Hi, we need this season's robot for our student robotics team: a competition robot with an elevator, which drives round a carpeted indoor field, picks up plastic pipes and puts them on a rack. The pipes are 114 mm across outside and 102 mm inside, 302 mm long, 0.8 kg, and can lie any way round. It should also be able to hold a 413 mm ball of 0.7 kg; one thing at a time is fine. The top branch is 1,830 mm up. At the end of a match the robot has to hang itself from a cage made of 33.4 mm pipe, and stay up with the power off. Matches last two and a half minutes and are won on the number of trips, so I want at least 4 m/s, sideways too, and it will get rammed.

The rules are fixed. Frame perimeter is 3,048 mm at most. At the start everything stands over the frame and no higher than 1,067 mm, and later nothing may reach more than 457 mm beyond the frame. It may weigh 52.2 kg without battery and bumpers. Padded bumpers go all round and come off for weighing. Power is one 12 V, 18 Ah battery behind a 120 A breaker.

We build one a year, and I'd like parts and material to stay near €12,000. A small sheet-and-tube job shop makes the pieces. It can't weld for us, and its lathe takes nothing longer than 300 mm. The students put the robot together and mend it between matches with hand tools.

# The design

**What the rules and the rack ask for**

1. **Load cases.** The gripper must lift 0.8 kg past 1,830 mm from a machine that starts below 1,067 mm. The climber must carry the whole robot. I budget 62.5 kg ready to run, but size the climber for 69 kg, or 677 N.

2. **A 710 mm square frame.** Its perimeter is 4 × 710 = 2,840 mm. Rails are 50 x 25 x 2 mm 6061 tube, tied by a riveted 2 mm belly pan and gussets, since nobody can weld. A 3 mm pan would weigh 0.9 kg more, and the robot is too heavy already. The drive modules bolt into the corners.

**Driving sideways**

3. **Four bought steered wheel modules.** Fixed wheels can't go sideways. Roller-rimmed wheels can, but they give way when rammed from the side. Making modules would mean bevel gears and large thin bearings for a set of four, so they are bought. Geared 6.64:1 from 6,000 rpm, a 101.6 mm wheel runs at 903 rpm, or 4.8 m/s.

**Getting from 1,066 mm to the top branch**

4. **Two nested lifts and a short arm.** One lift of 680 mm would raise the arm's pivot only from 256 to 936 mm. The arm would then need about 900 mm of reach and couldn't stow over a 710 mm frame. Two lifts, each stopped 15 mm short of its end, put the pivot at 256 + 2 × 665 = 1,586 mm. The gripper, 411 mm further out, reaches 1,997 mm.

5. **One chain and two cords.** A chain lifts the stage. A cord over a sheave on the stage lifts the carriage by the same amount again, and a second cord pulls it down. A separate carriage motor would add a gearbox and a drive to the bill, so price decides for the cords. At the chain the weight is (2.8 + 2 × 7.8) × 9.81 = 180 N, from estimated masses. Two 70 N constant-force springs carry 140 N of it.

6. **Two lift motors.** At 5:1 they give 2 × 0.75 × 5 × 0.9 / 0.0162 = 417 N. The moving parts count as 2.8 + 4 × 7.8 = 34 kg at the chain, so at rated torque the stage accelerates at about 11 m/s², leaving out the rotors' own inertia. One motor would give 5 m/s², and trips win matches.

7. **The elevator is 355 mm wide.** One upright then stands on an outer rail and the other on the middle cross rail. At full lift the roller rows of frame and stage still stand 243 mm apart.

**One arm for pipe and ball**

8. **Pivot.** One motor drives through 60:1 and gives 0.75 × 60 × 0.85 = 38 N m. Even with the arm's 4.2 kg and the pipe all at the gripper, it needs 5.0 × 9.81 × 0.411 = 20 N m. The hub turns in two 25 x 37 mm bearings and is hollow, for the leads.

9. **Grippers.** Four pinch wheels enter the pipe's bore and grip it from inside. Four larger wheels draw the ball in. One motor drives both grippers through a jackshaft. That saves a motor, but one gripper can't run without the other, which carrying one thing at a time allows.

**Pipes that lie any way round**

10. **A fold-out intake nearly as wide as the frame.** The front wheels hang 110 mm above the carpet and the pipe is 114 mm high, so they ride up on it on sprung links. The side plates are 6 mm polycarbonate, which gives when hit where aluminium would stay bent. The drive gives 0.75 × 45 × 0.85 = 29 N m. With the 7.7 kg intake's mass centre taken at 0.25 m, 19 N m is needed.

11. **A roller bed straightens the pipe.** The two rows of upright rollers are staggered and run at 900 and 1,200 rpm, which turns a crosswise pipe. The last wheels stand 102 mm apart, where the pipe is about 105 mm wide.

**Hanging from the cage**

12. **A separate climbing arm and winch.** Hanging from the carriage would put 2 × 677 = 1,354 N on the lift chain, against 417 N rated. The arm takes the cage's pipe in a crotch 168 mm from its hinge, at worst 677 × 0.168 = 114 N m. The 100:1 winch pulls 0.75 × 100 × 0.7 / 0.014 = 3,750 N, which on the shortest lever of 38 mm gives 142 N m. The 3 mm rope holds 9 kN. A ratchet holds the load without power.

**Making a single robot**

- Tubes are sawn and then machined wall by wall. Bolts pass through crush sleeves, so that they don't draw the walls in.
- Flat aluminium is laser cut, and bearing seats are then bored on the mill.
- Polycarbonate and laminate plates are mostly routed. The ramp, bed tongue and side panel are bent hot.
- Most pulleys, the mounts and the sheave block are sintered nylon, which needs no mould and allows any tooth count.
- Hex shafts up to 300 mm are chamfered on the lathe. Longer ones are sawn square and led in by their bearings' chamfers.
- Bought: modules, motors, gears, chains, belts, wheels, bearings, roller blocks and electrics. All 17 motors are of one 60 mm size.

**Leads**

- Each motor has its own 40 A branch. The CAN bus is one chain without spurs.
- The arm's leads go up the brace, hang in a cable track behind the elevator and enter through the hollow hub.

**Order of assembly**

1. Rivet rails, pan and lift gearbox; add the climber post, winch, modules, electrics and battery.
2. Build the carriage into the stage and the stage into the uprights; close the chain and rig the cords.
3. Fit roller bed, cameras and intake trusses.
4. Push the finished arm into the carriage's bearings; fit circlip, encoder ring and pivot chain.
5. Drop on the two bumper halves; fit intake, climbing arm and side panel; plug in the battery.

For service, motors, shafts and wheels are held by screws. The structure is riveted, and so are the ramp, the deflectors and the climber's guide strip, which must be drilled out.

**Check against the brief**

- Perimeter: met, 2,840 mm.
- Starting height: met as drawn, 1,066 mm to the top screw heads, with 1 mm in hand. Tolerances of tubes, wheels and end stops can use that up, so these screws must be countersunk, which gains 2.7 mm.
- Everything over the frame at the start: missed. Several parts stand proud, at worst a spring spool, by 9.5 mm. The rails must move out 12 mm all round and leave these parts in place; 4 × 734 = 2,936 mm is still allowed, but feet and trusses need new joints.
- Reach: met as drawn. The intake reaches 387 mm when down, and 455 mm at worst if its links are pushed up while it swings, which leaves only 2 mm in hand for play and bending plates. The wider frame must add its 12 mm, with the intake left in place.
- Mass: missed. The budget is 50.5 kg, but the pieces add up to about 53.1 kg without wiring. It must be weighed and lightened. At least 53.1 − 52.2 = 0.9 kg must go, plus the weight of wiring, brakes and the wider frame, first through lighter intake wheels, then through other heavy parts, as the wheels won't be enough.
- Top branch: height met, 1,997 mm; setting a pipe on it is to be tested.
- Pipe any way round: missed for a pipe met end-on, which must first be nudged round. Front wheels with slanted rollers, to push its end aside, must be tried. Other positions are to be tested.
- Ball: to be tested. The wheels press about 50 mm into it from each side; if it is too stiff for that, the claws must stand wider apart.
- 4 m/s, sideways too: to be tested on carpet. The motors' 6,000 rpm gives 4.8 m/s without load, so a sixth is in hand. The intake's wheels run at 4.3 m/s, so the driver must slow down to collect.
- Hanging: torque and rope suffice; lifting clear of the floor is to be tested. Whether ratchet, hinge, post and its 4 mm rivets bear the rope's 114 / 0.038 = 3,000 N isn't shown, and must be worked out before release. The ratchet needs no power, but safety without power is missed: lift, arm and a half-raised intake sink when the breaker opens. All three can trap a hand, so each needs a brake that grips without power, sized for twice the load: 2 × (180 − 70) = 220 N at the chain, since one spring can break, 40 N m at the arm's pivot and 38 N m at the intake's.
- Ramming: to be tested.
- Bumpers: padding all round is met, and eight screws with lock nuts hold it. Getting the half on the intake's side off past the fitted intake and climbing arm is to be tested.
- Battery and breaker: both are in the model. 17 × 40 A far exceeds 120 A, so the controller must still be programmed to hold all motors together to 110 A and cut back the wheels first. That leaves 10 A for the electronics. Whether one charge lasts a match must be measured: 120 A throughout would draw 5 Ah, and at that current the battery gives far less than 18 Ah.
- No welding, 300 mm lathe: met. Rivets and screws join the structure, and no turned piece is longer than 300 mm.
- Mending with hand tools: to be tested.
- Price: not costed. The cords, the shared gripper motor, the single motor size and the lack of moulds serve it. Quotes must be added up before anything is ordered.

The model below doesn't have these changes yet. Brakes, wider frame, weight, countersunk screws and the climber's strength must be settled before it goes to the job shop; the slanted wheels can be tried on the finished robot.

design.py (build123d, millimetres) builds the pieces and their assembly, and ends with product, the parts list, where each made piece names the folder of its shop programs. Its other words: bodies: what moves as one, the first standing still; joins: how the copies of a body hold; joints: a tree, each at 0 in the pose drawn; stops: copies that meet at the end of a range; couples: gears, screws, belts and cables; rolls: how it runs on the floor; springs: their two ends; cables: drawn only; order: each copy with the way it comes from, and how far; show: about six seconds of the product at work; along: threaded on before the wire is fixed; yearly: how many are made in a year; spec: the ratings, loads, sizes and flows of such a product; drives: what moves each axis; tools: tool points with their payload. Part 1 of 6:

FILE: design.py
"""Competition robot: swerve chassis, cascade elevator, swinging arm with two grippers, floor intake, roller bed and climber."""
import math
from collections import defaultdict
from contextlib import contextmanager
from functools import cache
from itertools import accumulate

from build123d import *


def polar(radius, angle, centre=(0, 0)):
    return centre[0] + radius * math.cos(math.radians(angle)), centre[1] + radius * math.sin(math.radians(angle))


def heading(a, b):
    return math.degrees(math.atan2(b[1] - a[1], b[0] - a[0]))


def arc(radius, start, end, centre=(0, 0)):
    return tuple(polar(radius, angle, centre) for angle in (start, (start + end) / 2, end))


def mesh_distance(teeth_a, teeth_b):
    return MODULE * (teeth_a + teeth_b) / 2


def belt_radius(teeth):
    return teeth * BELT_PITCH / (2 * math.pi)


def chain_radius(teeth):
    return CHAIN_PITCH / 2 / math.sin(math.pi / teeth)


def belted(start, angle, belt_teeth, teeth_a, teeth_b):
    """The centre of the second pulley of a stock belt that runs from start at that angle."""
    step = belt_radius(teeth_a) - belt_radius(teeth_b)
    runs = BELT_PITCH * (belt_teeth - (teeth_a + teeth_b) / 2)
    return polar((runs + math.sqrt(runs ** 2 - 8 * step ** 2)) / 4, angle, start)


# ---------------------------------------------------------------- stock and standard faces
TUBE_W, TUBE_H = 50, 25
WALL = 2
PITCH = 12.7  # hole grid of the tubes
RIVET_HOLE, BOLT_HOLE, TAPPED = 4.1, 5.2, 5  # 4 mm rivets; M5 bolts and 5 mm rivets; M5 threads
TAP_DEPTH = 12
SLEEVE_D, SLEEVE_HOLE = 10, 10.2  # crush sleeves, and the hole in one wall that they drop through
THIN, GUSSET, PLATE, THICK = 2, 3, 4, 6  # aluminium sheet
RIB = 6  # web between two pockets
CORNER = 3  # pocket corners
HEX, HEX_BORE, HEX_LEAD_IN = 12, 12.1, 11
LATHE_L = 300  # longer shafts are sawn square, and led in by their bearings' chamfers
BEARING_D = 24  # flanged bearing for the hex shafts
PRESS = 0.015  # interference of a bearing in metal (N7)
BOND = 0.04  # play for retaining compound
SEAT, PLASTIC_SEAT = BEARING_D - PRESS, BEARING_D - 0.08
RING, RING_FLANGE, RING_PROUD = 5, 1, 0.5  # its outer ring under the flange, the flange, and the inner ring beyond both
WASHER, WASHER_D = 1, 15  # ISO 7093 M5
MOTOR_D, MOTOR_L, MOTOR_SHAFT, MOTOR_SHAFT_L = 60, 75, 8, 22  # 60 mm brushless motor
MOTOR_PILOT, MOTOR_BOLTS = 19.05, 50.8  # CIM motor face: pilot and bolt circle
PILOT_HOLE = MOTOR_PILOT + 0.35
MOTOR_BAY = (22, 14, 18)  # its power and CAN terminals lie in a notch of the rear edge: width, depth, distance from the axis
MOTOR_RATED, MOTOR_PEAK, MOTOR_SPEED = 0.75, 1.5, 36000  # N m at 40 A and at 80 A; degrees a second
GEARBOX_W = 50  # planetary gearbox with the same face
MODULE, GEAR_W, PINION = 1.25, 8, 12  # spur gears
BELT_PITCH, BELT_W, BELT_PLD, PULLEY_W = 5, 9, 0.57, 11  # HTD 5M
CHAIN_PITCH, CHAIN_W, SPROCKET_T, SPROCKET_HUB = 6.35, 7.6, 2.8, 12  # ANSI 25 roller chain
PLUG_PLAY, PLUG_L, PLUG_SCREW = 0.2, 26, 19  # plugs in tube ends: length, and depth of the cross screws
SHEAVE_D, SHEAVE_W, SHEAVE_PITCH_R, SHEAVE_ROOT, SHEAVE_FLANGE = 30, 8, 13, 22, 2
SHEAVE_BORE, SHEAVE_PLAY = 10.2, 0.4  # on a 10 mm steel bush, with this play at each side
SHEAVE_ROOM = SHEAVE_W + 2 * SHEAVE_PLAY

# ---------------------------------------------------------------- chassis
HALF = 355  # half the frame
PAN_Z, RAIL_Z = 43, 45
RAIL_TOP = RAIL_Z + TUBE_W
RAIL_MID = RAIL_Z + TUBE_W / 2
RAIL_ROWS = (RAIL_MID - PITCH, RAIL_MID + PITCH)
RAIL_LINE = HALF - TUBE_H / 2
RAIL_L, CROSS_L = 490, 652
STEP = 2 * PITCH  # holes in the rails
CROSS_Y = (-TUBE_H / 2, 6 * STEP)
TIE_RAIL_RIVETS, TIE_CROSS_RIVETS = ((-PITCH, 0, PITCH), (5 * STEP, 6 * STEP, 7 * STEP)), (11 * STEP, 12 * STEP)  # gussets on the cross rails' ends
SILL_TIE_U, SILL_TIE_X = (100, 116), (7 * STEP, 8 * STEP)  # rivets of the gusset between sill and cross rail
MODULE_XY, WHEEL_D, WHEEL_W = 288, 101.6, 38  # steering axes and 4 inch wheels
MODULE_BOLTS = (8 * STEP, 9 * STEP)
MODULE_PLATE, MOTOR_DECK, COVER_Z, COVER_TOP = 101, 126, 150.5, 156  # levels in a swerve module
MODULE_RING = (88.9, 101.6)  # four-point bearing
DRIVE_TEETH = dict(pinion=14, idler=50, centre=31, transfer=25, bevel_pinion=15, bevel_wheel=45)
STEER_TEETH = dict(pinion=12, wheel=56, second=15, turret=75)
DRIVE_IDLER = polar(mesh_distance(DRIVE_TEETH["idler"], DRIVE_TEETH["centre"]), 25)
DRIVE_MOTOR = polar(mesh_distance(DRIVE_TEETH["pinion"], DRIVE_TEETH["idler"]), 25, DRIVE_IDLER)
STEER_CLUSTER = polar(mesh_distance(STEER_TEETH["second"], STEER_TEETH["turret"]), 86)
STEER_MOTOR = polar(mesh_distance(STEER_TEETH["pinion"], STEER_TEETH["wheel"]), 37, STEER_CLUSTER)
BEVEL_Y = mesh_distance(DRIVE_TEETH["transfer"], DRIVE_TEETH["transfer"])
MODULE_POSTS = [(-55, -55), (65, -50), (-50, 65)]
MODULE_BAYS = (90, 0, 0, 90)  # the way that the motors' terminals look, in each corner's module
COVER_HOLES = [(325, 300), (325, 335), (300, 325), (335, 325)]  # tapped, from the middle of the robot
PAN_POCKET, PAN_POCKET_STEP = 30, 76  # diamond pockets

BUMPER_Z, BUMPER_H, BUMPER_OUT, BUMPER_R = 25, 127, 443, 14
BOARD_IN, BOARD_T, CLOTH, HEM = 364, 18, 0.5, 20
BOARD_OUT = BOARD_IN + BOARD_T
PAD_T, PAD_H = BUMPER_OUT - CLOTH - BOARD_OUT, BUMPER_H - 2 * CLOTH
BUMPER_MID = BUMPER_Z + BUMPER_H / 2
HANGER_W, HANGER_H, HANGER_FOOT, HANGER_SCREW = 40, 34, 31, (10, 23)  # bumper hangers
HANGERS_LONG, HANGER_SIDE = (-3 * STEP, 3 * STEP), 2 * STEP
BUFFER, BUFFERS_LONG = (60, 40, 8), (-220, 220)  # they pass a crash into the frame, beside modules and cross rails
CORNER_BUFFER, CORNER_BUFFER_Y = (20, 40, 8), 234  # on the side rails, behind the side boards' outer ends
HANGER_BEND, CORNER_SCREWS, CORNER_PILOT = 4, (-35, 35), 24

BATTERY, BATTERY_AT = (167, 181, 77), (-84, -208)  # 12 V 18 Ah, lying flat
BATTERY_PLAY, STRAP_GAP, STRAP_PAD = 2, 4, (120, 36, 6)  # all round the battery, and over it, where a foam pad presses it down
STRAP_LINER, STOP_HOSE = (36, 36, 3), (15, 9.6, 24)  # foam on the strap's legs and rubber hose on the stops take the play up
STRAP_W, STRAP_T, STRAP_FOOT, STRAP_SIDE = 40, 1.5, 22, BATTERY[1] / 2 + BATTERY_PLAY
STRAP_HOLE, STRAP_H = STRAP_SIDE + 14, BATTERY[2] + STRAP_GAP - TUBE_H  # it stands on two posts, and comes off from above
BATTERY_PLUG = (37, 48, 16)  # one half of an SB50 pair
ELECTRICS = {  # size, middle and screws on the belly pan
    "Power hub": ((225, 111, 40), (20, 70), [(-100, -44), (100, 44)]),
    "Controller": ((146, 143, 33), (0, 248), [(-60, -58), (60, 58)]),
    "Main breaker": ((48, 74, 42), (275, 90), [(-14, -28), (14, 28)]),
    "Radio": ((100, 70, 26), (262, -118), [(-38, -24), (38, 24)]),
    "Vision computer": ((92, 60, 28), (-128, -62), [(-36, -22), (36, 22)]),
    "Gyro": ((45, 45, 14), (20, -72), [(-15, -15), (15, 15)]),
}

# ---------------------------------------------------------------- elevator: u runs along y from its middle
LIFT_X, LIFT_Y = 143, -177.5
FRONT, BACK = LIFT_X - TUBE_W / 2, LIFT_X + TUBE_W / 2
GAP = 6  # between nested tubes
UPRIGHT_U = 165
STAGE_U = UPRIGHT_U - TUBE_H - GAP
CARRIAGE_U = STAGE_U - TUBE_H - GAP
UPRIGHT_TOP = 1028
RAISED, TRAVEL = 190, 680  # stage in the frame and carriage in the stage: as drawn, and in all
BLOCK_H, ROLLER_D, ROLLER_PLAY, BLOCK_SCREW = 22, 16, 0.25, (17, -3)  # roller blocks
STAGE_Z, STAGE_TOP, STAGE_CAP = 295, 1245, 8
UPRIGHT_POCKETS = (150, 692, 10)  # from, to, count
UPRIGHT_ROW = (730, 9)
FOOT_RIVETS = [(LIFT_X + s * PITCH, z) for s in (-1, 1) for z in (108, 133)]
FOOT_RAIL_RIVETS = [(k * STEP, z) for k in (5, 7) for z in RAIL_ROWS]
FOOT_OUTLINE = [(FRONT, 48), (188, 48), (188, RAIL_TOP), (BACK, 142), (FRONT, 142)]
STRAP_RIVETS = [FOOT_RIVETS[:2], FOOT_RAIL_RIVETS[:2]]  # inner strap: in the upright, in the rail
CROSSBAR_X, CROSSBAR_Z = 216.5, 991
CROSSBAR_FACE = CROSSBAR_X - TUBE_H / 2
BRACKET_SCREW_Z = UPRIGHT_TOP - PLUG_SCREW
BRACKET_RIVETS = [(LIFT_X + s * PITCH, BRACKET_SCREW_Z - k * PITCH) for s in (-1, 1) for k in (6, 7)]
BRACKET_OUTLINE = [(FRONT, 1016), (FRONT, 912), (BACK + 2, 912), (229, 966), (229, 1016)]
BRACKET_WINDOWS = [[(124, 1000), (124, 946), (165, 946), (165, 1000)], [(170, 1000), (170, 926), (214, 968)], [(176, 1010), (209, 980), (209, 1010)]]
FAR_BRACKET_OUTLINE = [(FRONT, 1016), (FRONT, 912), (BACK + 2, 912), (182, 924), (235, 924), (229, 966), (229, 1016)]
BRACE_FOOT_OUTLINE = [(268, 48), (324, 48), (324, 99), (350, 134), (342, 188), (322, 188), (268, RAIL_TOP)]
BRACE_TOP, BRACE_LEAN, BRACE_L = (216, 962), 8.5, 836  # diagonal brace behind the far upright
BRACE_RIVETS = (14, 30)  # from each end
BRACE_POCKETS = [(60, 170, 4), (186, 776, 18)]
BRACE_RAIL_RIVETS = [(k * STEP, z) for k in (11, 12) for z in RAIL_ROWS]
SPOOL_Z, SPOOL_D, SPOOL_L = 901, 40, 40  # constant-force springs that carry the stage
TAPE_W, TAPE_AT, TAPE_EYE = 20, 27, (34, 0.4)  # their tapes: width, middle behind the tubes, and the doubled end
TAPE_POST_U, TAPE_POST_Z, TAPE_POST_L = 139, 358, 38  # the tapes are screwed to posts behind the stage's tubes, between the rollers' tracks
SILL_X, SILL_L = BACK - TUBE_H / 2, 2 * UPRIGHT_U - TUBE_H
SILL_RIVETS = (-125, -60, 30, 125)
LIFT_GEAR, LIFT_SPROCKET, CHAIN_X = 60, 16, 184
LIFT_SHAFT = (-22.5, 85)
LIFT_IDLER = (LIFT_SHAFT[0], LIFT_SHAFT[1] + 143 * CHAIN_PITCH)
LIFT_MOTORS = [polar(mesh_distance(PINION, LIFT_GEAR), a, LIFT_SHAFT) for a in (0, 180)]
LIFT_MOTOR_X, LIFT_GEAR_X = 96, 105
LIFT_POSTS = [(LIFT_SHAFT[0] + s * 85, z) for s in (-1, 1) for z in RAIL_ROWS]
CLAMP_U = LIFT_SHAFT[0] + chain_radius(LIFT_SPROCKET)
LIFT_TURNBUCKLE = (6, 46, (LIFT_SHAFT[0] - chain_radius(LIFT_SPROCKET), 715))  # across, long, and its place in the chain's free run
CLAMP_W, CLAMP_H = (-32, 20), (-12, 38)  # chain clamp behind the stage's bottom bar, from the bar's middle
CLAMP_SLOT, CLAMP_FLOOR = 6.4, CHAIN_X - BACK - CHAIN_W / 2
COMB_T, COMB_TEETH, COMB_SEAT = 2.5, 5, 3.5  # a comb, whose teeth stand between the chain's rollers
CLAMP_T, CLAMP_STEP = CLAMP_FLOOR + CHAIN_W, CHAIN_X - BACK - COMB_T / 2
CLAMP_SCREWS, COMB_SCREWS = [(-2 * PITCH, 0), (PITCH, 0)], [(6, 14), (6, 30)]
BAR_Z, BAR_L = STAGE_Z + TUBE_H / 2, 2 * STAGE_U - TUBE_H
BAR_RIVETS = [(s * 15, u) for s in (-1, 1) for u in (-100, -62, 62, 100)]
CORD_U, TOP_SHEAVE = 77.5, (173, 1227)
RETURN_X, RETURN_U = TOP_SHEAVE[0] + SHEAVE_PITCH_R, CORD_U - SHEAVE_PITCH_R
SHEAVE_BLOCK = [(134, STAGE_TOP), (134, 1211), (180, 1211), (198, 1232), (198, STAGE_TOP)]
SHEAVE_BLOCK_SCREWS, SHEAVE_BLOCK_LUG = [(160, CORD_U + s * 17) for s in (-1, 1)], 12
ADJUSTER, ADJUSTER_OUT, THIN_NUT = (6, 30, 3.4), 15, 3  # a hollow M6 screw takes each cord up: thread, length, bore; how far it stands out
ANCHOR, ANCHOR_NOTCH, CORD_HOLE = (24, 26, 38), (14, 12), 4  # cord anchor on the crossbar
ANCHOR_BOLTS = [(7 * PITCH, CROSSBAR_Z + s * PITCH) for s in (-1, 1)]
HOME_U = 26  # the switch on the sill and its magnet under the stage
PAD_D = 18  # rubber end stops
TOP_BUFFER, OVERTRAVEL = (24, 10, 8), 15  # rubber under the top stops; the controller ends the lift so far short of them
LIFT_STOP_T, LIFT_STOP_RIVETS = 10, [UPRIGHT_ROW[0] + k * PITCH for k in (7, 8, 9)]  # behind the uprights
LIFT_STOP_Z = STAGE_Z + (BLOCK_H + ROLLER_D) / 2 + TRAVEL - RAISED + TOP_BUFFER[2]
STUD_D = 12  # the idlers' studs

# ---------------------------------------------------------------- carriage: u and w from the pivot
PIVOT_Z = 636
CARRIAGE_W = (-100, 49)  # ends of the side tubes
CARRIAGE_CAP = 6
CARRIAGE_RIVETS = [(s * CARRIAGE_U, w) for s in (-1, 1) for w in (-64, -26, 12)]
CARRIAGE_BACK_X = 150
CARRIAGE_POSTS = [(-72, 30), (72, 30), (-76, -30), (80, -36)]
PIVOT_GEAR, PIVOT_SECOND, PIVOT_SMALL, PIVOT_LARGE = 60, 20, 15, 60  # 60:1 in all
PIVOT_MOTOR = (-58.5, -80)
PIVOT_A = polar(mesh_distance(PINION, PIVOT_GEAR), 0, PIVOT_MOTOR)
PIVOT_B = polar(mesh_distance(PIVOT_SECOND, PIVOT_GEAR), 4.7, PIVOT_A)  # for a chain of 68 pitches, with 0.3 mm of slack
PIVOT_GEAR_X = (158, 125.5)  # first and second stage
HUB_D, HUB_BORE, HUB_BEARING_D, HUB_RING, HUB_RING_FLANGE = 25, 16, 37, 7, 1.5  # F6805 bearings
HUB_SEAT = HUB_BEARING_D - PRESS
HUB_X, HUB_FLANGE_D, HUB_FLANGE_T, HUB_SHOULDER, HUB_CHAMFER = 103, 70, 8, 28.5, 0.8
CLIP_GROOVE = (23.9, 1.3)  # DIN 471, 25 mm
HUB_NECK = FRONT - PLATE - HUB_RING_FLANGE - HUB_X
HUB_CLIP = CARRIAGE_BACK_X + PLATE + HUB_RING_FLANGE - HUB_X
HUB_PILOT, SPROCKET_BORE = 2.5, 28.575  # plate sprockets have a bore of 1 1/8 inch
ENCODER_RING = (38, 6, HUB_CLIP + 2)  # across, wide, and its place behind the circlip
HUB_L = ENCODER_RING[2] + ENCODER_RING[1] + 1
HUB_BOLTS = [(a * 14, b * 14) for a in (-1, 1) for b in (-1, 1)]
LEAD_CLAMP = (-82, 8)
TRACK_END, TRACK_EYE, TRACK_BOLTS, TRACK_T = (188, 33), 22, [(36, -24), (52, -24)], 14  # where the cable track hangs from the carriage

# ---------------------------------------------------------------- arm: u across and w along it, from the pivot
ARM_TILT, ARM_RANGE = 8, (-213, 3)
LEFT_X, RIGHT_X = -144, 0  # the -x face of each side tube
ARM_TOP, LEFT_END, RIGHT_END = 78, -362, -325
RUNG_W = (ARM_TOP - TUBE_H / 2, -208.5)
RUNG_L = RIGHT_X - LEFT_X - TUBE_H
ELL_RIVETS, ELL_SPARES = [(0, 0), (STEP, 0), (2 * STEP, 0), (0, -STEP), (0, -2 * STEP)], [(3 * PITCH, 0), (0, -PITCH), (0, -3 * PITCH)]
TEE_RIVETS = [(0, 0), (STEP, 0), (2 * STEP, 0), (0, STEP), (0, -STEP)]
SPIGOT_W, SPIGOT_X, GROMMET_HOLE = 60, RIGHT_X + TUBE_H + GUSSET, 18
SPIGOT_L, SPIGOT_BOSS = HUB_X - SPROCKET_T - GUSSET - SPIGOT_X, 4  # a square boss on each end plate keys it
MOUNT_X, MOUNT_SCREWS = -85, [(-14, 18), (14, 18)]
JACK_LARGE, JACK_SMALL, ELBOW, ROLLER_PULLEY, IDLER_PULLEY, CLAW_GEAR = 54, 15, 24, 18, 36, 24
PINCH_GEAR, KEEL_GEAR = 42, 30  # as their wheels, so that both run at one speed in the pipe
JACK = belted((0, 0), -111, 81, PINION, JACK_LARGE)
ELBOW_IN = belted(JACK, 45.5, 73, JACK_SMALL, ELBOW)
ELBOW_OUT = polar(mesh_distance(CLAW_GEAR, CLAW_GEAR), 70, ELBOW_IN)
UPPER_ROLLER = belted(ELBOW_OUT, -28.5, 67, ROLLER_PULLEY, ROLLER_PULLEY)
BELT_IDLER, KNEE = (-3, -238), (25, -397)  # for a belt of 139 teeth
LOWER_ROLLER = belted(KNEE, -5, 81, ROLLER_PULLEY, ROLLER_PULLEY)
CLAW_T, CLAW_GAP = 5, 20
UPPER_BOLTS, UPPER_POST = [(0, -62), (14, -32)], polar(60, heading(ELBOW_OUT, UPPER_ROLLER), ELBOW_OUT)
LOWER_BOLTS, LOWER_POST = [(0, -292), (0, -342)], polar(80, heading(KNEE, LOWER_ROLLER), KNEE)
BALL_SEAT = (230, -227)  # the middle of a 413 mm ball, drawn in between the rollers
BALL_WHEEL, PINCH_WHEEL, KEEL_WHEEL = (76, 25), (51, 12), (36, 10)
JACK_BRACKET_X, JACK_BOLTS = 46, [(4, -86), (4, -116)]
PINCH_T = 3
PINCH_IN = belted(JACK, -105.5, 140, JACK_SMALL, ELBOW)
PINCH_TOP = belted(PINCH_IN, 6, 55, ROLLER_PULLEY, ROLLER_PULLEY)
PINCH_KEEL = polar(mesh_distance(PINCH_GEAR, KEEL_GEAR), -90, PINCH_TOP)
PINCH_BOLTS = [(s * PITCH, w) for s in (-1, 1) for w in (-258, -296)]
PINCH_POSTS = [(-132, -354), (-108, -452)]
PINCH_OUTLINE = [(58, -250, 8), (-38, -247, 20), (-152, -328, 20), (-160, -368, 30), (-121, -482, 8), (-103, -476, 8), (-90, -448, 10), (-40, -452, 30), (34, -432, 14),
                 (24, -402, 14), (-20, -368, 20), (-122, -372, 4), (-4, -327, 20), (31, -296, 20)]

# ---------------------------------------------------------------- intake: u and w from its pivot
INTAKE_AT, INTAKE_RANGE = (318, 316), (0, 131)
SIDE_X, SIDE_T, LINK_PLAY = 318, 6, 0.3
LINK_X = SIDE_X + SIDE_T + LINK_PLAY
INTAKE_MOTOR = (72.5, -4)
FEED_PULLEY, FEED_RPM = 36, 800  # the controller keeps the long shafts well under their whirling speed of 1500 rpm
FEED_ROLLER = belted(INTAKE_MOTOR, 1.5, 54, PINION, FEED_PULLEY)
STAR_ROLLER = belted(FEED_ROLLER, -8, 81, ROLLER_PULLEY, ROLLER_PULLEY)
FRONT_ROLLER = belted(STAR_ROLLER, -61, 78, ROLLER_PULLEY, ROLLER_PULLEY)
REVERSER = belted(STAR_ROLLER, -101.6, 106, ROLLER_PULLEY, ROLLER_PULLEY)
KICK_GEAR = 30
KICK_ROLLER = polar(mesh_distance(KICK_GEAR, KICK_GEAR), -46.5, REVERSER)
FEED_WHEEL, STAR_WHEEL, KICK_SLEEVE = (101.6, 38), (150, 12), (36, 540)
PIVOT_WHEEL, PIVOT_WHEEL_STEP = (76, 38), 62  # on the pivot's shaft, with flaps between them that sweep the pipe off the bumper
FLAP_TURN = 90 - INTAKE_RANGE[1]  # stowed, the flaps stand upright, inside the frame
PIPE_X, WHEEL_STEP = RIGHT_X + TUBE_H / 2, 93  # the pipe's line through the robot
SIDE_OUTLINE = [(-22, 22, 18), (-22, -28, 18), (303, -312, 21), (303, -240, 40), (290, -199, 30), (323, -156, 30), (327, 2, 22), (95, 36, 60)]
FLANGE_RIVET, FLANGE_R, FRONT_FLANGE_TURN = 21, 17.5, -42  # diamond plates at the bearings of feed and front roller
DEFLECTOR, DEFLECTOR_RIVETS = [(337, -169), (321, -156), (300, -160), (282, -182), (309, -197)], [(304, -166), (290, -182)]  # the pipe's end slides on it
BUSH_D, BUSH_FLANGE, BUSH_PRESS, BUSH_CHAMFER = 30, (38, 3), 0.08, 0.6
BUSH_L = 2 * SIDE_T + 2 * LINK_PLAY
FLOAT, STOP_R, STOP_ANGLE, STOP_D = 30, 82, -88, 10  # the front roller's links lift so far, on a stop pin in an arc slot
LINK_STOP, LINK_TIE = polar(STOP_R, STOP_ANGLE, STAR_ROLLER), (351, -94)
LINK_SPRING = (18, 1.8, 77, 0.97)
SPRING_POST, SPRING_POST_L, LINK_SPRING_X = (240, -94), 36, 288
INTAKE_HUB_BOLTS, INTAKE_HUB_RIVET = [polar(30, a) for a in (35, -10, -55)], (52, -58)
STOP_PIN, STOP_PIN_L, STOP_DISC = (31, -106), 18, (38, 25.5)  # a pin in each truss, in the gap of a disc on the intake: radius and angle; rim and hub
RAMP_AT, RAMP_ANGLE, RAMP_W, RAMP_T = (250, -212), 141.5, 570, 3  # the rollers squeeze a 114 mm pipe 2 mm on it
RAMP_LEGS, RAMP_BEND, RAMP_R = (80.5, 47), 46, 12  # its tail leads level onto the bumper
TORQUE_TUBE, RAMP_RIVETS = 35, [-240, -120, 0, 120, 240]  # under the ramp, so far from its edge; it ties the two sides together
TRUSS_RAIL_RIVETS = [(k * STEP - INTAKE_AT[0], z - INTAKE_AT[1]) for k in (4, 6, 8) for z in RAIL_ROWS]
TRUSS_NODES = dict(apex=(0, 0), front=(19, -62), toe=(33, -141), mid=(-25, -138), rear=(-90, -84), knee=(-143, -141), heel=(-100, -216), tail=(-212, -216))
TRUSS_CELLS = ["apex front mid", "front toe mid", "apex mid rear", "rear mid knee", "knee mid heel", "knee heel tail"]
TRUSS_POSTS = [TRUSS_NODES[n] for n in ("front", "mid", "rear")]
TRUSS_GAP = 9
SHOE, SHOE_Y, SHOE_SCREWS = (40, 62, 12), 317.5, (-24, -12, 0, 12, 24)
INTAKE_LARGE, INTAKE_SMALL, INTAKE_GEARBOX, INTAKE_CHAIN_X = 42, 14, (15, 56, 15), -335  # gearbox: ratio, length, shaft
INTAKE_DRIVE, INTAKE_TURNBUCKLE = (-178, -188), (9, 36, (-70, -26))
GEARBOX_RIVETS = [(k * STEP - INTAKE_AT[0], z - INTAKE_AT[1]) for k in (4, 5) for z in RAIL_ROWS]

# ---------------------------------------------------------------- roller bed: x from the pipe's line
BED_Z, BED_T, WING_Z = 163, 4, 208
BED_MOTOR_DROP = 18  # room for the motor's belt under the floor
BED_WHEEL, THROAT = (76, 25), (89, 59)
BED_BELTS = {-1: [(86, 52), (80, 59), (3, 54)], 1: [(72, 51), (44, 51), (43, 52)]}  # heading and teeth, from the throat outward; the rows are staggered, to turn a crosswise pipe
BED_RPM, FUNNEL_X = {-1: 900, 1: 1200}, 100  # the right row runs faster; rollers beyond this line form the funnel
BED_ROLLERS = {s: list(accumulate(belts, lambda p, b: belted(p, *b, ROLLER_PULLEY, ROLLER_PULLEY), initial=THROAT)) for s, belts in BED_BELTS.items()}
BED_MOTOR = belted(THROAT, 20, 51, PINION, ELBOW)
BED_CREST = 275
BED_OUTLINE = [(54, -66, 10), (70, 10, 10), (218, 28, 10), (285, 205, 10), (285, BED_CREST, 10)]  # one half
TONGUE_W, TONGUE_L, TONGUE_ANGLE, TONGUE_R = 320, 82, 10, 10  # the floor slopes down to the bumper's top
TONGUE_NOTCH = (HANGER_W + 4, 52)  # the bumper's hangers pass through: width, and where it starts
WING_POSTS, WING_HOLES = [(205, 42), (262, 205), (166, 134)], (116, 50, 7)  # and a row of spare holes: first x, y, count
BED_LEGS, BED_PROP = [(42, -50), (205, 180)], (100, 266)  # the crest only rests on its props, so that no screw stands in the pipe's way
CRADLE_W, CRADLE_H, CRADLE_Y, CRADLE_RIVETS = 50, 5, (-66, 30, 110), [(19, -50), (19, 15)]  # raises the pipe to the middle of the gripper's jaw
BRIDGE_Y, BRIDGE_Z, BRIDGE_POSTS, BRIDGE_END = 165, 291, {-1: 134, 1: 216}, 9
BRIDGE_SPAN = sum(BRIDGE_POSTS.values())

# ---------------------------------------------------------------- climber: a across and b along the arm, v along its hinge
POST_X, POST_TOP = -302, 409
HINGE, CLIMB_LEAN, CLIMB_RANGE = (-320, 437), 9, (-35, 81)
CHEEK_BOLTS = [(POST_X + s * PITCH - HINGE[0], RAIL_TOP + k * PITCH - HINGE[1]) for s in (-1, 1) for k in (21, 24)]
ROPE_SHEAVE, CHEEK_TIES = (84, -10), [(106, -9), (-20, -22)]
PIN_D, PIN_PRESS, PIN_L, PIN_CHAMFER, PIN_BUSH = 12, 0.03, 50, 0.5, (16, 20, 2)  # bush: outside, flange, flange thickness
LUG_BORE = 11.91  # 15/32 inch reamer: the hinge pin is tight in the lug, and runs in stock bushes of 12 H7
MAST_A, MAST_B = -13, (30, 282)
LUG_BOLTS = [(MAST_A + s * PITCH, b) for s in (-1, 1) for b in (42, 67)]
LUG_T, LUG_EYE = TUBE_H - 2 * WALL - PLUG_PLAY, 18
LUG_HEEL = 38  # with the arm swung out the rope lies on this heel, and keeps its leverage
ROPE_ANCHOR, ROPE_SLOT, FENDER_PEG = 258, (125, 215, 8), (-14, -3)  # the rope runs straight from a sleeve in the mast, through a slot: from, to, width
MAST_SPARES = [(14, 246), (14, 276)]
CATCH_RIVETS = [(0, 274 - k * PITCH) for k in (0, 1, 3, 5, 7)] + [(0, 90 + k * PITCH) for k in range(7)]
STUB_ROOT, STUB_ANGLE, STUB_L = (TUBE_H / 2, 113), 42, 134
STUB_RIVETS, GUIDE_BOLTS, STRIP_RIVETS = [9 + k * PITCH for k in range(4)], (70, 96, 122), [(s * 13, k) for s in (-1, 1) for k in (84, 110)]
CATCH_OUTLINE = [(58, 282), (-158, 282), (-143, 110), (-50, 110), (-10, 166), (-10, 82), (68, 84), (68, 132), (44, 158), (10, 130), (10, 270), (58, 270)]
CATCH_FRAME = [(-9, 279), (-155, 279), (-140, 113), (-52, 113), (-9, 173)]
GUIDE_OUTLINE = [(48, 161), (62, 146), (104, 147), (189, 214), (343, 210), (338, 421)]
GUIDE_WINDOWS = [[(185, 226), (322, 222), (235, 308)], [(243, 312), (330, 232), (325, 391)]]
STRIP = (46, 30, 74, 460)  # slippery strip on the guide: width on the stub and beyond it, from and to along the stub
CAGE_PIPE = 33.4  # the cage's 1 inch pipe slides down the stub into the crotch, where a sprung hook shuts it in
CAGE_SEAT = polar(CAGE_PIPE / 2 / math.sin(math.radians(45 - STUB_ANGLE / 2)), 45 + STUB_ANGLE / 2, (TUBE_H / 2, STUB_ROOT[1] + TUBE_H / 2 / math.cos(math.radians(STUB_ANGLE))))
HOOK_T, HOOK_L, HOOK_ANGLE, HOOK_SWING, HOOK_PLAY = 10, 53.5, -97, 24, 0.3  # hook and bracket stand behind the mast
HOOK_PIVOT, HOOK_BORE, HOOK_PIN_L = polar(-72, HOOK_ANGLE, CAGE_SEAT), PIN_D + 0.1, 2 * (HOOK_T + HOOK_PLAY)
HOOK_STOP, HOOK_TAIL, HOOK_SPRING_POST = (28, HOOK_ANGLE - HOOK_SWING / 2), polar(-18, HOOK_ANGLE), (2, 257)
HOOK_SPRING = (12.5, 1, 34, 0.56)  # outside, wire, free length, N/mm
HOOK_HEAD = [(TUBE_H / 2, 192, 10), (38, 204, 10), (52, 232, 10), (52, 252, 10), (TUBE_H / 2, 282, 10), (-8, 282), (-8, 218), (2.5, 210), (2.5, 92), (14, 92)]
HOOK_RIVETS = [(0, 274), (0, 240), (0, 224), (6.5, 115), (6.5, 101)]
CABLE_TIE, CABLE_TIE_Z = (4.8, 1.3), 244  # round the post and the encoder's lead
WINCH, WINCH_GEARBOX = (-209, 120), (100, 66, 32.5)
DRUM = (25, 40, 2, 22)  # core, flanges, their thickness, length: five turns in one layer
DRUM_NECK = 1.5  # the core stands out at the bearing, so that the rope's eye passes between flange and plate
ROPE_D, DRUM_ROPE_HOLE = 3, (15, 0)  # HMPE braid, 9 kN
WINCH_POST_RIVETS = [(POST_X + s * PITCH, RAIL_TOP + k * PITCH) for s in (-1, 1) for k in (2, 7)]
WINCH_RAIL_RIVETS = [(-k * STEP, z) for k in (12, 10) for z in RAIL_ROWS] + [(-7 * STEP, RAIL_ROWS[0])]
WINCH_OUTLINE = [(-325, 48), (-168, 48), (-180, 148), (-238, 148), (-283, 192), (-325, 192)]
STAY_POST_RIVETS = [(CROSS_Y[0], RAIL_TOP + k * PITCH) for k in (4, 6, 8)]
STAY_RAIL_RIVETS = [(-k * STEP, z) for k in (2, 3) for z in RAIL_ROWS]
STAY_OUTLINE = [(-86, 48), (0, 48), (0, 204), (-21, 204), (-86, 100)]

# ---------------------------------------------------------------- cameras and side panel
GUARD_T, GUARD_H, GUARD_OUT, GUARD_DEEP, GUARD_SIDE = 1.5, 74, 353, 90, 11
GUARD_STRIP, GUARD_LOW, GUARD_FRONT = 24, 28, 76
GUARD_START = {-1: 26, 1: 6}  # where the front flange starts, on the -x and the +x corner
GUARD_ROW = 7
CAMERA_BASE, CAMERA_BODY = (104, 88, 14), (36, 24, 36)
CAMERA_AT, CAMERA_TOE, CAMERA_Z = (72, 54), 40, 35  # from the guard's corner
PANEL_T, PANEL_R, PANEL_PAD = 1.5, 4, 2
PANEL_Z, PANEL_HEEL = (234, 840), [(FRONT, 350), (BACK, 347), (314, 240)]
PANEL_PAD_Z, PANEL_STRIPS, BRACE_PADS = 786, (17, 378), (178, 700)  # hook and loop: a pad and two pale strips on the upright, pads along the brace
LAMP_AT, LAMP_BOLT, LAMP_LUG, LAMP_SHELF = (258, 34), 178, 14, 14
LOOM_ACROSS, LOOM_Y = 14, 8  # the arm's leads behind the brace


# ================================================================ sketch and feature helpers
def joined(arcs):
    """A face from corner arcs (start, middle, end) and the straight lines between them."""
    edges = []
    for (a, m, b), (following, _, _) in zip(arcs, arcs[1:] + arcs[:1]):
        if math.dist(a, b) > 1e-6:
            edges.append(Edge.make_three_point_arc(a, m, b))
        if math.dist(b, following) > 1e-6:
            edges.append(Edge.make_line(b, following))
    face = Face(Wire(edges))
    return face if face.normal_at().Z > 0 else -face


def rounded(points, radius=CORNER):
    """A polygon with rounded corners; a point may bring its own radius."""
    arcs = []
    for before, p, after in zip(points[-1:] + points[:-1], points, points[1:] + points[:1]):
        r, a, b = p[2] if len(p) > 2 else radius, heading(p, before), heading(p, after)
        half = ((b - a + 180) % 360 - 180) / 2
        leg, deep = r / abs(math.tan(math.radians(half))), r / abs(math.sin(math.radians(half))) - r
        arcs.append((polar(leg, a, p), polar(deep, a + half, p), polar(leg, b, p)))
    return joined(arcs)


def wraps(circles):
    """Where a band meets and leaves each circle (x, y, r), anticlockwise; a negative r is a hollow in the outline."""
    normals = [heading(a, b) - math.degrees(math.acos((a[2] - b[2]) / math.dist(a[:2], b[:2]))) for a, b in zip(circles, circles[1:] + circles[:1])]
    return [(a, a + (b - a) % 360 if c[2] > 0 else a - (a - b) % 360) for c, a, b in zip(circles, normals[-1:] + normals[:-1], normals)]


def around(*circles):
    """The face inside a band round circles (centre, r)."""
    circles = [(*centre, r) for centre, r in circles]
    return joined([tuple(polar(c[2], t, c) for t in (a, (a + b) / 2, b)) for c, (a, b) in zip(circles, wraps(circles))])


def arc_slot(radius, start, end, width, centre=(0, 0)):
    r = width / 2
    cap = lambda angle, first: arc(r, angle + first, angle + first + 180, polar(radius, angle, centre))
    return joined([arc(radius + r, start, end, centre), cap(end, 0), arc(radius - r, end, start, centre), cap(start, 180)])


def window(points, rib=RIB, radius=CORNER):
    """The pocket that leaves half a rib along each side of a convex cell."""
    inset = []
    for before, p, after in zip(points[-1:] + points[:-1], points, points[1:] + points[:1]):
        a = heading(p, before)
        half = ((heading(p, after) - a + 180) % 360 - 180) / 2
        inset.append(polar(rib / 2 / abs(math.sin(math.radians(half))), a + half, p))
    return rounded(inset, radius)


def zigzag(start, end, count, width=TUBE_W - 10, rib=RIB):
    """A row of triangular pockets along a tube's face."""
    step = (end - start) / (count + 1)
    nodes = [((-1) ** k * width / 2, start + k * step) for k in range(count + 2)]
    return [window(nodes[k:k + 3], rib) for k in range(count)]


def crossed(corners, rib=RIB):
    """Four pockets that leave a cross in a four-sided cell."""
    middle = tuple(sum(c[k] for c in corners) / 4 for k in (0, 1))
    return [window([a, b, middle], rib) for a, b in zip(corners, corners[1:] + corners[:1])]


def box_corners(x0, x1, y0, y1):
    return [(x0, y0), (x1, y0), (x1, y1), (x0, y1)]


def grid(columns, first, count, but=()):
    """Holes at the tubes' pitch, leaving out those that would run into others."""
    return [p for p in ((c, first + k * PITCH) for c in columns for k in range(count)) if all(math.dist(p, q) > 9 for q in but)]


def both(points):
    return [(s * x, y) for s in (-1, 1) for x, y in points]


def disc(diameter, at=(0, 0)):
    return Face(Wire.make_circle(diameter / 2, Plane((*at, 0))))


def hexagon(across_flats):
    return rounded([polar(across_flats / math.sqrt(3), 60 * k) for k in range(6)], 0)


def motor_bolts(centre, angle=90):
    return [polar(MOTOR_BOLTS / 2, angle + a, centre) for a in (0, 180)]


def boss(faces, start, end, plane=Plane.XY, mode=Mode.ADD):
    """Extrudes flat faces between two levels over a plane."""
    faces = faces if isinstance(faces, list) else [faces]
    extrude([f.moved(plane.offset(start).location) for f in faces], amount=end - start, dir=plane.z_dir, mode=mode)


def pocket(faces, start=-100, end=100, plane=Plane.XY):
    boss(faces, start, end, plane, Mode.SUBTRACT)


def drill(points, diameter, start=-100, end=100, plane=Plane.XY):
    pocket([disc(diameter, p) for p in points], start, end, plane)


def turned(profile, mode=Mode.ADD):
    """Revolves a profile (radius, z) about z."""
    revolve(rounded(profile, 0).moved(Plane.XZ.location), Axis.Z, mode=mode)


def tube_stock(width, height, start, end):
    """Box tube along z."""
    outer, inner = (rounded(box_corners(-width / 2 + w, width / 2 - w, -height / 2 + w, height / 2 - w), 0) for w in (0, WALL))
    boss(Face(outer.outer_wire(), [inner.outer_wire()]), start, end)


def gear_face(teeth):
    """Involute teeth, 20 degrees, with a tooth on +x; pinions are shifted out and their wheels in."""
    shift = 0.35 if teeth <= 20 else -0.35 if teeth >= 60 else 0
    pitch_r = MODULE * teeth / 2
    base, root, tip = pitch_r * math.cos(math.radians(20)), pitch_r + MODULE * (shift - 1.25), pitch_r + MODULE * (shift + 0.95)
    involute = lambda r: math.tan(a := math.acos(min(base / r, 1))) - a
    thick = MODULE * (math.pi / 2 + 2 * shift * math.tan(math.radians(20))) - 0.12
    flank = [(r, math.degrees(thick / (2 * pitch_r) + involute(pitch_r) - involute(r))) for r in (root, root + 0.35 * (tip - root), root + 0.68 * (tip - root), tip)]
    return rounded([polar(r, k * 360 / teeth + s * a) for k in range(teeth) for s in (-1, 1) for r, a in flank[::-s]], 0)


def sprocket_face(teeth):
    """Teeth for ANSI 25 chain, with a roller's seat on +x."""
    r, step = chain_radius(teeth), 360 / teeth
    tooth = [(r - 1.7, 0.14), (r - 0.5, 0.31), (r + 1.4, 0.46), (r + 1.4, 0.54), (r - 0.5, 0.69), (r - 1.7, 0.86)]
    return rounded([polar(radius, (k + share) * step) for k in range(teeth) for radius, share in tooth], 0)


def pulley_rim(teeth, flanged=True):
    """HTD 5M teeth, between two flanges or bare."""
    r, flange = belt_radius(teeth) - BELT_PLD, (PULLEY_W - BELT_W) / 2 - 0.1 if flanged else 0
    half = math.degrees(1.5 / r)
    grooves = [(polar(r, a - half), polar(r - 2.1, a), polar(r, a + half)) for a in (k * 360 / teeth for k in range(teeth))]
    boss(joined(grooves), flange, PULLEY_W - flange)
    for z in (0, PULLEY_W - flange) if flanged else ():
        boss(disc(2 * r + 4), z, z + flange)


def motor_shaft_face(play=0):
    """8 mm shaft with a flat."""
    r = (MOTOR_SHAFT + play) / 2
    flat = r - 0.5
    y = math.sqrt(r * r - flat * flat)
    return joined([((flat, y), (-r, 0), (flat, -y))])


def brace_point(along, across=0):
    """x and z of a point on the diagonal brace, measured down from its top."""
    return polar(across, BRACE_LEAN, polar(along, BRACE_LEAN - 90, BRACE_TOP))


def stub_point(along, across=0):
    return polar(across, STUB_ANGLE + 90, polar(along, STUB_ANGLE, STUB_ROOT))


def ramp_point(along, across=0):
    return polar(across, RAMP_ANGLE - 90, polar(along, RAMP_ANGLE, RAMP_AT))


# ================================================================ made pieces: chassis
def punched_rail(length, reach, sleeves=(), rivets=()):
    """Local y is up; sleeves, rivets: further holes in the top wall."""
    holes = [k * STEP for k in range(-reach, reach + 1)]
    with BuildPart() as rail:
        tube_stock(TUBE_H, TUBE_W, -length / 2, length / 2)
        drill([(0, z) for z in holes], BOLT_HOLE, plane=Plane.XZ)
        drill([(s * PITCH, z) for s in (-1, 1) for z in holes], BOLT_HOLE, plane=Plane.YZ)
        for along, d in ((sleeves, SLEEVE_HOLE), (rivets, BOLT_HOLE)):
            if along:
                drill([(0, s * z) for s in (-1, 1) for z in along], d, end=0, plane=Plane.XZ)
    return rail.part


def make_frame_rail():
    return punched_rail(RAIL_L, 9, (*MODULE_BOLTS, HANGER_SIDE, HANGERS_LONG[1]), [PITCH])


def make_cross_rail():
    return punched_rail(CROSS_L, 12)


TIE_RIVETS = [[(RAIL_LINE, y) for y in along] + [(x, cross) for x in TIE_CROSS_RIVETS] for along, cross in zip(TIE_RAIL_RIVETS, CROSS_Y)]
SILL_TIE_RIVETS = [(SILL_X, LIFT_Y + u) for u in SILL_TIE_U] + [(x, CROSS_Y[0]) for x in SILL_TIE_X]


def rail_gusset(k, reach):
    """Ties the top of a cross rail to a side rail"""
    middle, cross, half, inner = TIE_RAIL_RIVETS[k][1], CROSS_Y[k], TUBE_H / 2 - 1, HALF - TUBE_H
    tail = TIE_CROSS_RIVETS[0] - 9
    with BuildPart() as gusset:
        boss(rounded([(HALF, middle - reach), (HALF, middle + reach), (inner, middle + reach), (inner, cross + half, 2), (tail, cross + half), (tail, cross - half), (inner, cross - half, 2),
                      (inner, middle - reach)]), 0, GUSSET)
        drill(TIE_RIVETS[k], BOLT_HOLE)
    return gusset.part


def make_front_rail_gusset():
    return rail_gusset(0, 30)


def make_rear_rail_gusset():
    return rail_gusset(1, 34)


def make_sill_gusset():
    near, far, edge = LIFT_Y + SILL_TIE_U[0] - 8, SILL_TIE_X[1] + 9, -TUBE_H - 1
    with BuildPart() as gusset:
        boss(rounded([(BACK - TUBE_H, near), (BACK, near), (far, edge), (far, 0), (BACK + 1, 0), (BACK + 1, edge, 1), (BACK - TUBE_H, edge)]), 0, THIN)
        drill(SILL_TIE_RIVETS, BOLT_HOLE)
    return gusset.part


def quartered(points):
    return [p for x, y in points for p in ((x, y), (-y, x), (-x, -y), (y, -x))]


PAN_RIVETS = quartered([(k * STEP, RAIL_LINE) for k in (-6, 0, 6)]) + [(k * STEP, y) for y in CROSS_Y for k in (-11, -4, 4, 6, 11)] + [(SILL_X, LIFT_Y + u) for u in SILL_RIVETS]
PAN_MODULE_BOLTS = quartered([(s * b, RAIL_LINE) for s in (-1, 1) for b in MODULE_BOLTS])
PAN_HANGER_BOLTS = [(x, s * RAIL_LINE) for s in (-1, 1) for x in HANGERS_LONG] + both([(RAIL_LINE, s * HANGER_SIDE) for s in (-1, 1)])
PAN_LEGS, PAN_PROPS = ([(PIPE_X + x, y) for x, y in both(points)] for points in (BED_LEGS, [BED_PROP]))
PAN_STRAP_BOLTS = [(BATTERY_AT[0], BATTERY_AT[1] + s * STRAP_HOLE) for s in (-1, 1)]
PAN_BATTERY_STOPS = [(BATTERY_AT[0] + x, BATTERY_AT[1] + y) for x, ys in ((-BATTERY[0] / 2 - 5 - BATTERY_PLAY, (0, 70)), (BATTERY[0] / 2 - 7 + BATTERY_PLAY, (-76, 76))) for y in ys]
PAN_UNIT_SCREWS = {name: [(x + a, y + b) for a, b in screws] for name, (_, (x, y), screws) in ELECTRICS.items()}


def make_belly_pan():
    holes = PAN_RIVETS + PAN_MODULE_BOLTS + PAN_HANGER_BOLTS + PAN_LEGS + PAN_PROPS + PAN_STRAP_BOLTS + PAN_BATTERY_STOPS + sum(PAN_UNIT_SCREWS.values(), [])
    end, well = RAIL_L / 2, MODULE_XY - 62
    corner = [(HALF, end), (HALF - TUBE_H, end), (HALF - 2 * TUBE_H, well), (well + 20, well), (well, well + 20), (well, HALF - 2 * TUBE_H), (end, HALF - TUBE_H), (end, HALF)]
    outline = [p for k in range(4) for p in quartered(corner)[k::4]]
    spots = [(i * PAN_POCKET_STEP / 2, j * PAN_POCKET_STEP / 2) for i in range(-7, 8) for j in range(-7, 8) if (i + j) % 2 == 0]
    spots = [(x, y) for x, y in spots if abs(x) + abs(y) < 420 and all(abs(x - a) + abs(y - b) > PAN_POCKET + 12 for a, b in holes)]
    with BuildPart() as pan:
        boss(rounded(outline), 0, THIN)
        pocket([rounded([polar(PAN_POCKET, a, p) for a in (0, 90, 180, 270)]) for p in spots])
        drill(holes, BOLT_HOLE)
    return pan.part

HANGER_ROWS = [s * (RAIL_TOP + HANGER_SCREW[1] - BUMPER_MID) for s in (-1, 1)]
BOARD_MID = BOARD_IN + BOARD_T / 2


def make_long_board():
    with BuildPart() as board:
        boss(rounded(box_corners(BOARD_IN, BOARD_OUT, -PAD_H / 2, PAD_H / 2), 0), -BOARD_OUT, BOARD_OUT)
        drill([(y, z + s * HANGER_SCREW[0]) for y in HANGER_ROWS for z in HANGERS_LONG for s in (-1, 1)], 3, 0, HALF * 2, Plane.YZ)
        drill([(y, s * BOARD_MID) for y in CORNER_SCREWS for s in (-1, 1)], 4.5, 0, HALF * 2, Plane.YZ)
    return board.part


def make_side_board():
    with BuildPart() as board:
        boss(rounded(box_corners(BOARD_IN, BOARD_OUT, -PAD_H / 2, PAD_H / 2), 0), CLOTH, BOARD_IN)
        drill([(y, HANGER_SIDE + s * HANGER_SCREW[0]) for y in HANGER_ROWS for s in (-1, 1)], 3, 0, HALF * 2, Plane.YZ)
        drill([(BOARD_MID, y) for y in CORNER_SCREWS], 3, BOARD_IN - CORNER_PILOT, BOARD_IN)
    return board.part


def mitre(start):
    """Cuts a bumper piece off on the diagonals of the frame, or square at start."""
    far = BUMPER_OUT + 20
    for s in (1, -1) if start < 0 else (1,):
        pocket(rounded([(0, 0), (far, s * far), (0, s * far)], 0), plane=Plane.XZ)


def bumper_pad(start):
    with BuildPart() as pad:
        boss(rounded(box_corners(BOARD_OUT, BOARD_OUT + PAD_T, -PAD_H / 2, PAD_H / 2), BUMPER_R), start, BUMPER_OUT)
        mitre(start)
    return pad.part


def make_long_pad():
    return bumper_pad(-BUMPER_OUT)


def make_side_pad():
    return bumper_pad(CLOTH)


def bumper_cover(start):
    """Cloth that is wrapped round pad and board, and turned in over the board's back."""
    def wrap(t):
        inner, outer, top, hem = BOARD_IN - t, BUMPER_OUT - CLOTH + t, PAD_H / 2 + t, PAD_H / 2 - HEM
        return [(inner, hem, 0), (inner, top, CLOTH + t), (outer, top, BUMPER_R + t), (outer, -top, BUMPER_R + t), (inner, -top, CLOTH + t), (inner, -hem, 0)]
    with BuildPart() as cover:
        boss(rounded(wrap(CLOTH) + wrap(0)[::-1]), start, BUMPER_OUT)
        mitre(start)
    return cover.part


def make_long_cover():
    return bumper_cover(-BUMPER_OUT)


def make_side_cover():
    return bumper_cover(CLOTH)


def make_bumper_hanger():
    section = [(0, HANGER_H, 0), (0, 0, HANGER_BEND + GUSSET), (HANGER_FOOT, 0, 0), (HANGER_FOOT, GUSSET, 0), (GUSSET, GUSSET, HANGER_BEND), (GUSSET, HANGER_H, 0)]
    with BuildPart() as hanger:
        boss(rounded(section), -HANGER_W / 2, HANGER_W / 2, Plane.YZ)
        drill([(0, BOARD_IN - RAIL_LINE)], BOLT_HOLE)
        drill([(s * HANGER_SCREW[0], HANGER_SCREW[1]) for s in (-1, 1)], 4.5, plane=Plane.XZ)
    return hanger.part


def make_battery_strap():
    side, top, t = STRAP_SIDE, STRAP_H, STRAP_T
    under = [(side + STRAP_FOOT, 0, 0), (side, 0, 2 * t), (side, top, t)]
    over = [(side + t, top + t, 2 * t), (side + t, t, t), (side + STRAP_FOOT, t, 0)]
    flip = lambda points: [(-y, z, r) for y, z, r in points[::-1]]
    with BuildPart() as strap:
        boss(rounded(under + flip(under) + flip(over) + over), -STRAP_W / 2, STRAP_W / 2, Plane.YZ)
        drill([(0, s * STRAP_HOLE) for s in (-1, 1)], BOLT_HOLE)
    return strap.part


# ================================================================ made pieces: elevator
COLUMNS, PAIR = (-PITCH, 0, PITCH), (-PITCH, PITCH)


def make_upright():
    screws = [(x, BRACKET_SCREW_Z) for x in PAIR]
    with BuildPart() as tube:
        tube_stock(TUBE_W, TUBE_H, RAIL_TOP, UPRIGHT_TOP)
        pocket(zigzag(*UPRIGHT_POCKETS, width=TUBE_W - 6, rib=9), 0, plane=Plane.XZ)
        drill(grid(COLUMNS, BRACKET_SCREW_Z - 7 * PITCH, 8, screws), RIVET_HOLE, 0, plane=Plane.XZ)
        drill(screws + [(x - LIFT_X, z) for x, z in FOOT_RIVETS], BOLT_HOLE, 0, plane=Plane.XZ)
        drill([(x - LIFT_X, z) for x, z in FOOT_RIVETS], BOLT_HOLE, end=0, plane=Plane.XZ)
        drill(grid([0], *UPRIGHT_ROW), RIVET_HOLE, plane=Plane.YZ)
        drill([(0, z) for z in (SPOOL_Z, BRACKET_SCREW_Z, *LIFT_STOP_RIVETS)], BOLT_HOLE, plane=Plane.YZ)
        drill([(0, SPOOL_Z)], SLEEVE_HOLE, 0, plane=Plane.YZ)
    return tube.part


def make_upright_foot():
    with BuildPart() as foot:
        boss(rounded(FOOT_OUTLINE), 0, GUSSET)
        drill(FOOT_RIVETS + FOOT_RAIL_RIVETS, BOLT_HOLE)
    return foot.part


def make_upright_strap():
    """Opposite the foot plate and clear of the stage's rollers; with both, the foot bears a push from either side"""
    with BuildPart() as strap:
        boss(rounded(box_corners(FRONT, LIFT_X - 5, FOOT_OUTLINE[0][1], FOOT_OUTLINE[-1][1])), 0, GUSSET)
        drill(sum(STRAP_RIVETS, []), BOLT_HOLE)
    return strap.part


BRACKET_SCREWS = [(LIFT_X + x, BRACKET_SCREW_Z) for x in PAIR] + [(CROSSBAR_X, CROSSBAR_Z + z) for z in PAIR]
BRACKET_SPARES = [(LIFT_X, BRACKET_SCREW_Z - k * PITCH) for k in (0, 6, 7)]
BRACE_TOP_RIVETS = [brace_point(s) for s in BRACE_RIVETS]
BRACE_END_RIVETS = [brace_point(BRACE_L - s) for s in BRACE_RIVETS]


def crossbar_bracket(outline, more):
    with BuildPart() as bracket:
        boss(rounded(outline), 0, GUSSET)
        pocket([window(w) for w in BRACKET_WINDOWS])
        drill(BRACKET_SCREWS, BOLT_HOLE)
        drill(BRACKET_RIVETS + BRACKET_SPARES + more, RIVET_HOLE)
    return bracket.part


def make_near_bracket():
    return crossbar_bracket(BRACKET_OUTLINE, [])


def make_far_bracket():
    return crossbar_bracket(FAR_BRACKET_OUTLINE, BRACE_TOP_RIVETS)


CROSSBAR_END = UPRIGHT_U + TUBE_H / 2


def make_crossbar():
    idler, *anchor = [(z - CROSSBAR_Z, -u) for u, z in [LIFT_IDLER] + ANCHOR_BOLTS]
    bolts = anchor + [(y, s * (CROSSBAR_END - PLUG_SCREW)) for y in PAIR for s in (-1, 1)]
    with BuildPart() as tube:
        tube_stock(TUBE_H, TUBE_W, -CROSSBAR_END, CROSSBAR_END)
        drill(grid(COLUMNS, -11 * PITCH, 23, bolts + [idler]), RIVET_HOLE, plane=Plane.YZ)
        drill(bolts, BOLT_HOLE, plane=Plane.YZ)
        drill(anchor, SLEEVE_HOLE, end=0, plane=Plane.YZ)
        drill([idler], STUD_D + 0.1, plane=Plane.YZ)
    return tube.part


def make_brace():
    pockets = [w for a, b, n in BRACE_POCKETS for w in zigzag(-b, -a, n, TUBE_H - 3, 5)]
    with BuildPart() as tube:
        tube_stock(TUBE_H, TUBE_H, -BRACE_L, 0)
        pocket(pockets, plane=Plane.XZ)
        pocket(pockets, end=0, plane=Plane.YZ)
        drill([(0, -z) for s in BRACE_RIVETS for z in (s, BRACE_L - s)], RIVET_HOLE, plane=Plane.XZ)
        drill([(0, -LAMP_BOLT)], BOLT_HOLE, plane=Plane.XZ)
        drill([(0, -LAMP_BOLT)], SLEEVE_HOLE, end=0, plane=Plane.XZ)
    return tube.part


def make_brace_foot():
    with BuildPart() as foot:
        boss(rounded(BRACE_FOOT_OUTLINE), 0, GUSSET)
        pocket(window([(276, 94), (320, 94), (332, 136), (318, 168)]))
        drill(BRACE_RAIL_RIVETS, BOLT_HOLE)
        drill(BRACE_END_RIVETS, RIVET_HOLE)
    return foot.part


def make_lift_stop():
    """The stage's lower rollers meet its rubber at full lift."""
    with BuildPart() as stop:
        boss(rounded(box_corners(-TUBE_H / 2, TUBE_H / 2, LIFT_STOP_Z, LIFT_STOP_RIVETS[-1] + 10), 2), 0, LIFT_STOP_T)
        drill([(0, z) for z in LIFT_STOP_RIVETS], BOLT_HOLE)
    return stop.part


def make_sill():
    with BuildPart() as tube:
        tube_stock(TUBE_H, TUBE_W, -SILL_L / 2, SILL_L / 2)
        drill([(0, -u) for u in SILL_RIVETS], BOLT_HOLE, 0, plane=Plane.XZ)
        drill([(0, -u) for u in SILL_TIE_U], BOLT_HOLE, end=0, plane=Plane.XZ)
        drill([(z - RAIL_MID, -u) for u, z in LIFT_POSTS], BOLT_HOLE, plane=Plane.YZ)
        drill([(z - RAIL_MID, -u) for u, z in LIFT_POSTS], SLEEVE_HOLE, 0, plane=Plane.YZ)
        drill([(LIFT_SHAFT[1] - RAIL_MID, -LIFT_SHAFT[0])], 15, plane=Plane.YZ)
    return tube.part


def make_lift_motor_plate():
    u, z = LIFT_SHAFT
    with BuildPart() as plate:
        boss(rounded([(u - 93, 49), (u + 93, 49), (u + 93, 92), (u + 62, 118), (u - 62, 118), (u - 93, 92)], 6), 0, PLATE)
        drill([LIFT_SHAFT], SEAT)
        drill(LIFT_MOTORS, PILOT_HOLE)
        drill(LIFT_POSTS + [p for m in LIFT_MOTORS for p in motor_bolts(m)], BOLT_HOLE)
    return plate.part


def make_lift_bearing_plate():
    u, z = LIFT_SHAFT
    with BuildPart() as plate:
        boss(rounded([(u - 93, 49), (u + 93, 49), (u + 93, 92), (u + 16, z + 16.5), (u - 16, z + 16.5), (u - 93, 92)], 6), 0, THICK)
        pocket([window(box_corners(u + s * 18, u + s * 77, 54, 90)) for s in (-1, 1)])
        drill([LIFT_SHAFT], SEAT)
        drill(LIFT_POSTS, BOLT_HOLE)
    return plate.part


STAGE_SCREWS_Z = (STAGE_Z + BLOCK_H + PLUG_SCREW, STAGE_TOP - PLUG_SCREW)
STAGE_END = STAGE_U + TUBE_H / 2
SOLE_SCREWS = both([(BLOCK_SCREW[0], s * (STAGE_U + BLOCK_SCREW[1])) for s in (-1, 1)])
CAP_SCREWS = [(x, s * STAGE_U) for x in PAIR for s in (-1, 1)]
BAR_BOLTS = [u for u, _ in CLAMP_SCREWS]


def make_stage_tube():
    with BuildPart() as tube:
        tube_stock(TUBE_W, TUBE_H, STAGE_Z + BLOCK_H, STAGE_TOP)
        drill([(x, z) for x in PAIR for z in STAGE_SCREWS_Z], BOLT_HOLE, plane=Plane.XZ)
        drill([(0, STAGE_SCREWS_Z[1])], RIVET_HOLE, plane=Plane.XZ)
        drill([(0, STAGE_SCREWS_Z[1])], RIVET_HOLE, plane=Plane.YZ)
        drill([(TAPE_POST_U - STAGE_U, TAPE_POST_Z)], BOLT_HOLE, plane=Plane.YZ)
        drill([(TAPE_POST_U - STAGE_U, TAPE_POST_Z)], SLEEVE_HOLE, end=0, plane=Plane.YZ)
    return tube.part


def make_stage_bar():
    bolts = [(0, -u) for u in BAR_BOLTS + [RETURN_U]]
    with BuildPart() as tube:
        tube_stock(TUBE_W, TUBE_H, -BAR_L / 2, BAR_L / 2)
        drill(grid([0], -8 * PITCH, 17, bolts), RIVET_HOLE, plane=Plane.YZ)
        drill(bolts, BOLT_HOLE, plane=Plane.YZ)
        drill(bolts, SLEEVE_HOLE, 0, plane=Plane.YZ)
        drill(BAR_RIVETS, RIVET_HOLE, 0, plane=Plane.XZ)
    return tube.part


def make_stage_sole():
    with BuildPart() as sole:
        boss(rounded(box_corners(-TUBE_W / 2, TUBE_W / 2, -STAGE_END, STAGE_END)), 0, GUSSET)
        pocket(zigzag(-52, 52, 3))
        drill(SOLE_SCREWS, BOLT_HOLE)
        drill(BAR_RIVETS, RIVET_HOLE)
    return sole.part


def make_stage_cap():
    with BuildPart() as cap:
        boss(rounded(box_corners(-TUBE_W / 2, TUBE_W / 2, -STAGE_END, STAGE_END)), 0, STAGE_CAP)
        pocket(zigzag(-118, 52, 4, rib=8))
        drill(CAP_SCREWS + [(x - LIFT_X, u) for x, u in SHEAVE_BLOCK_SCREWS], BOLT_HOLE)
    return cap.part
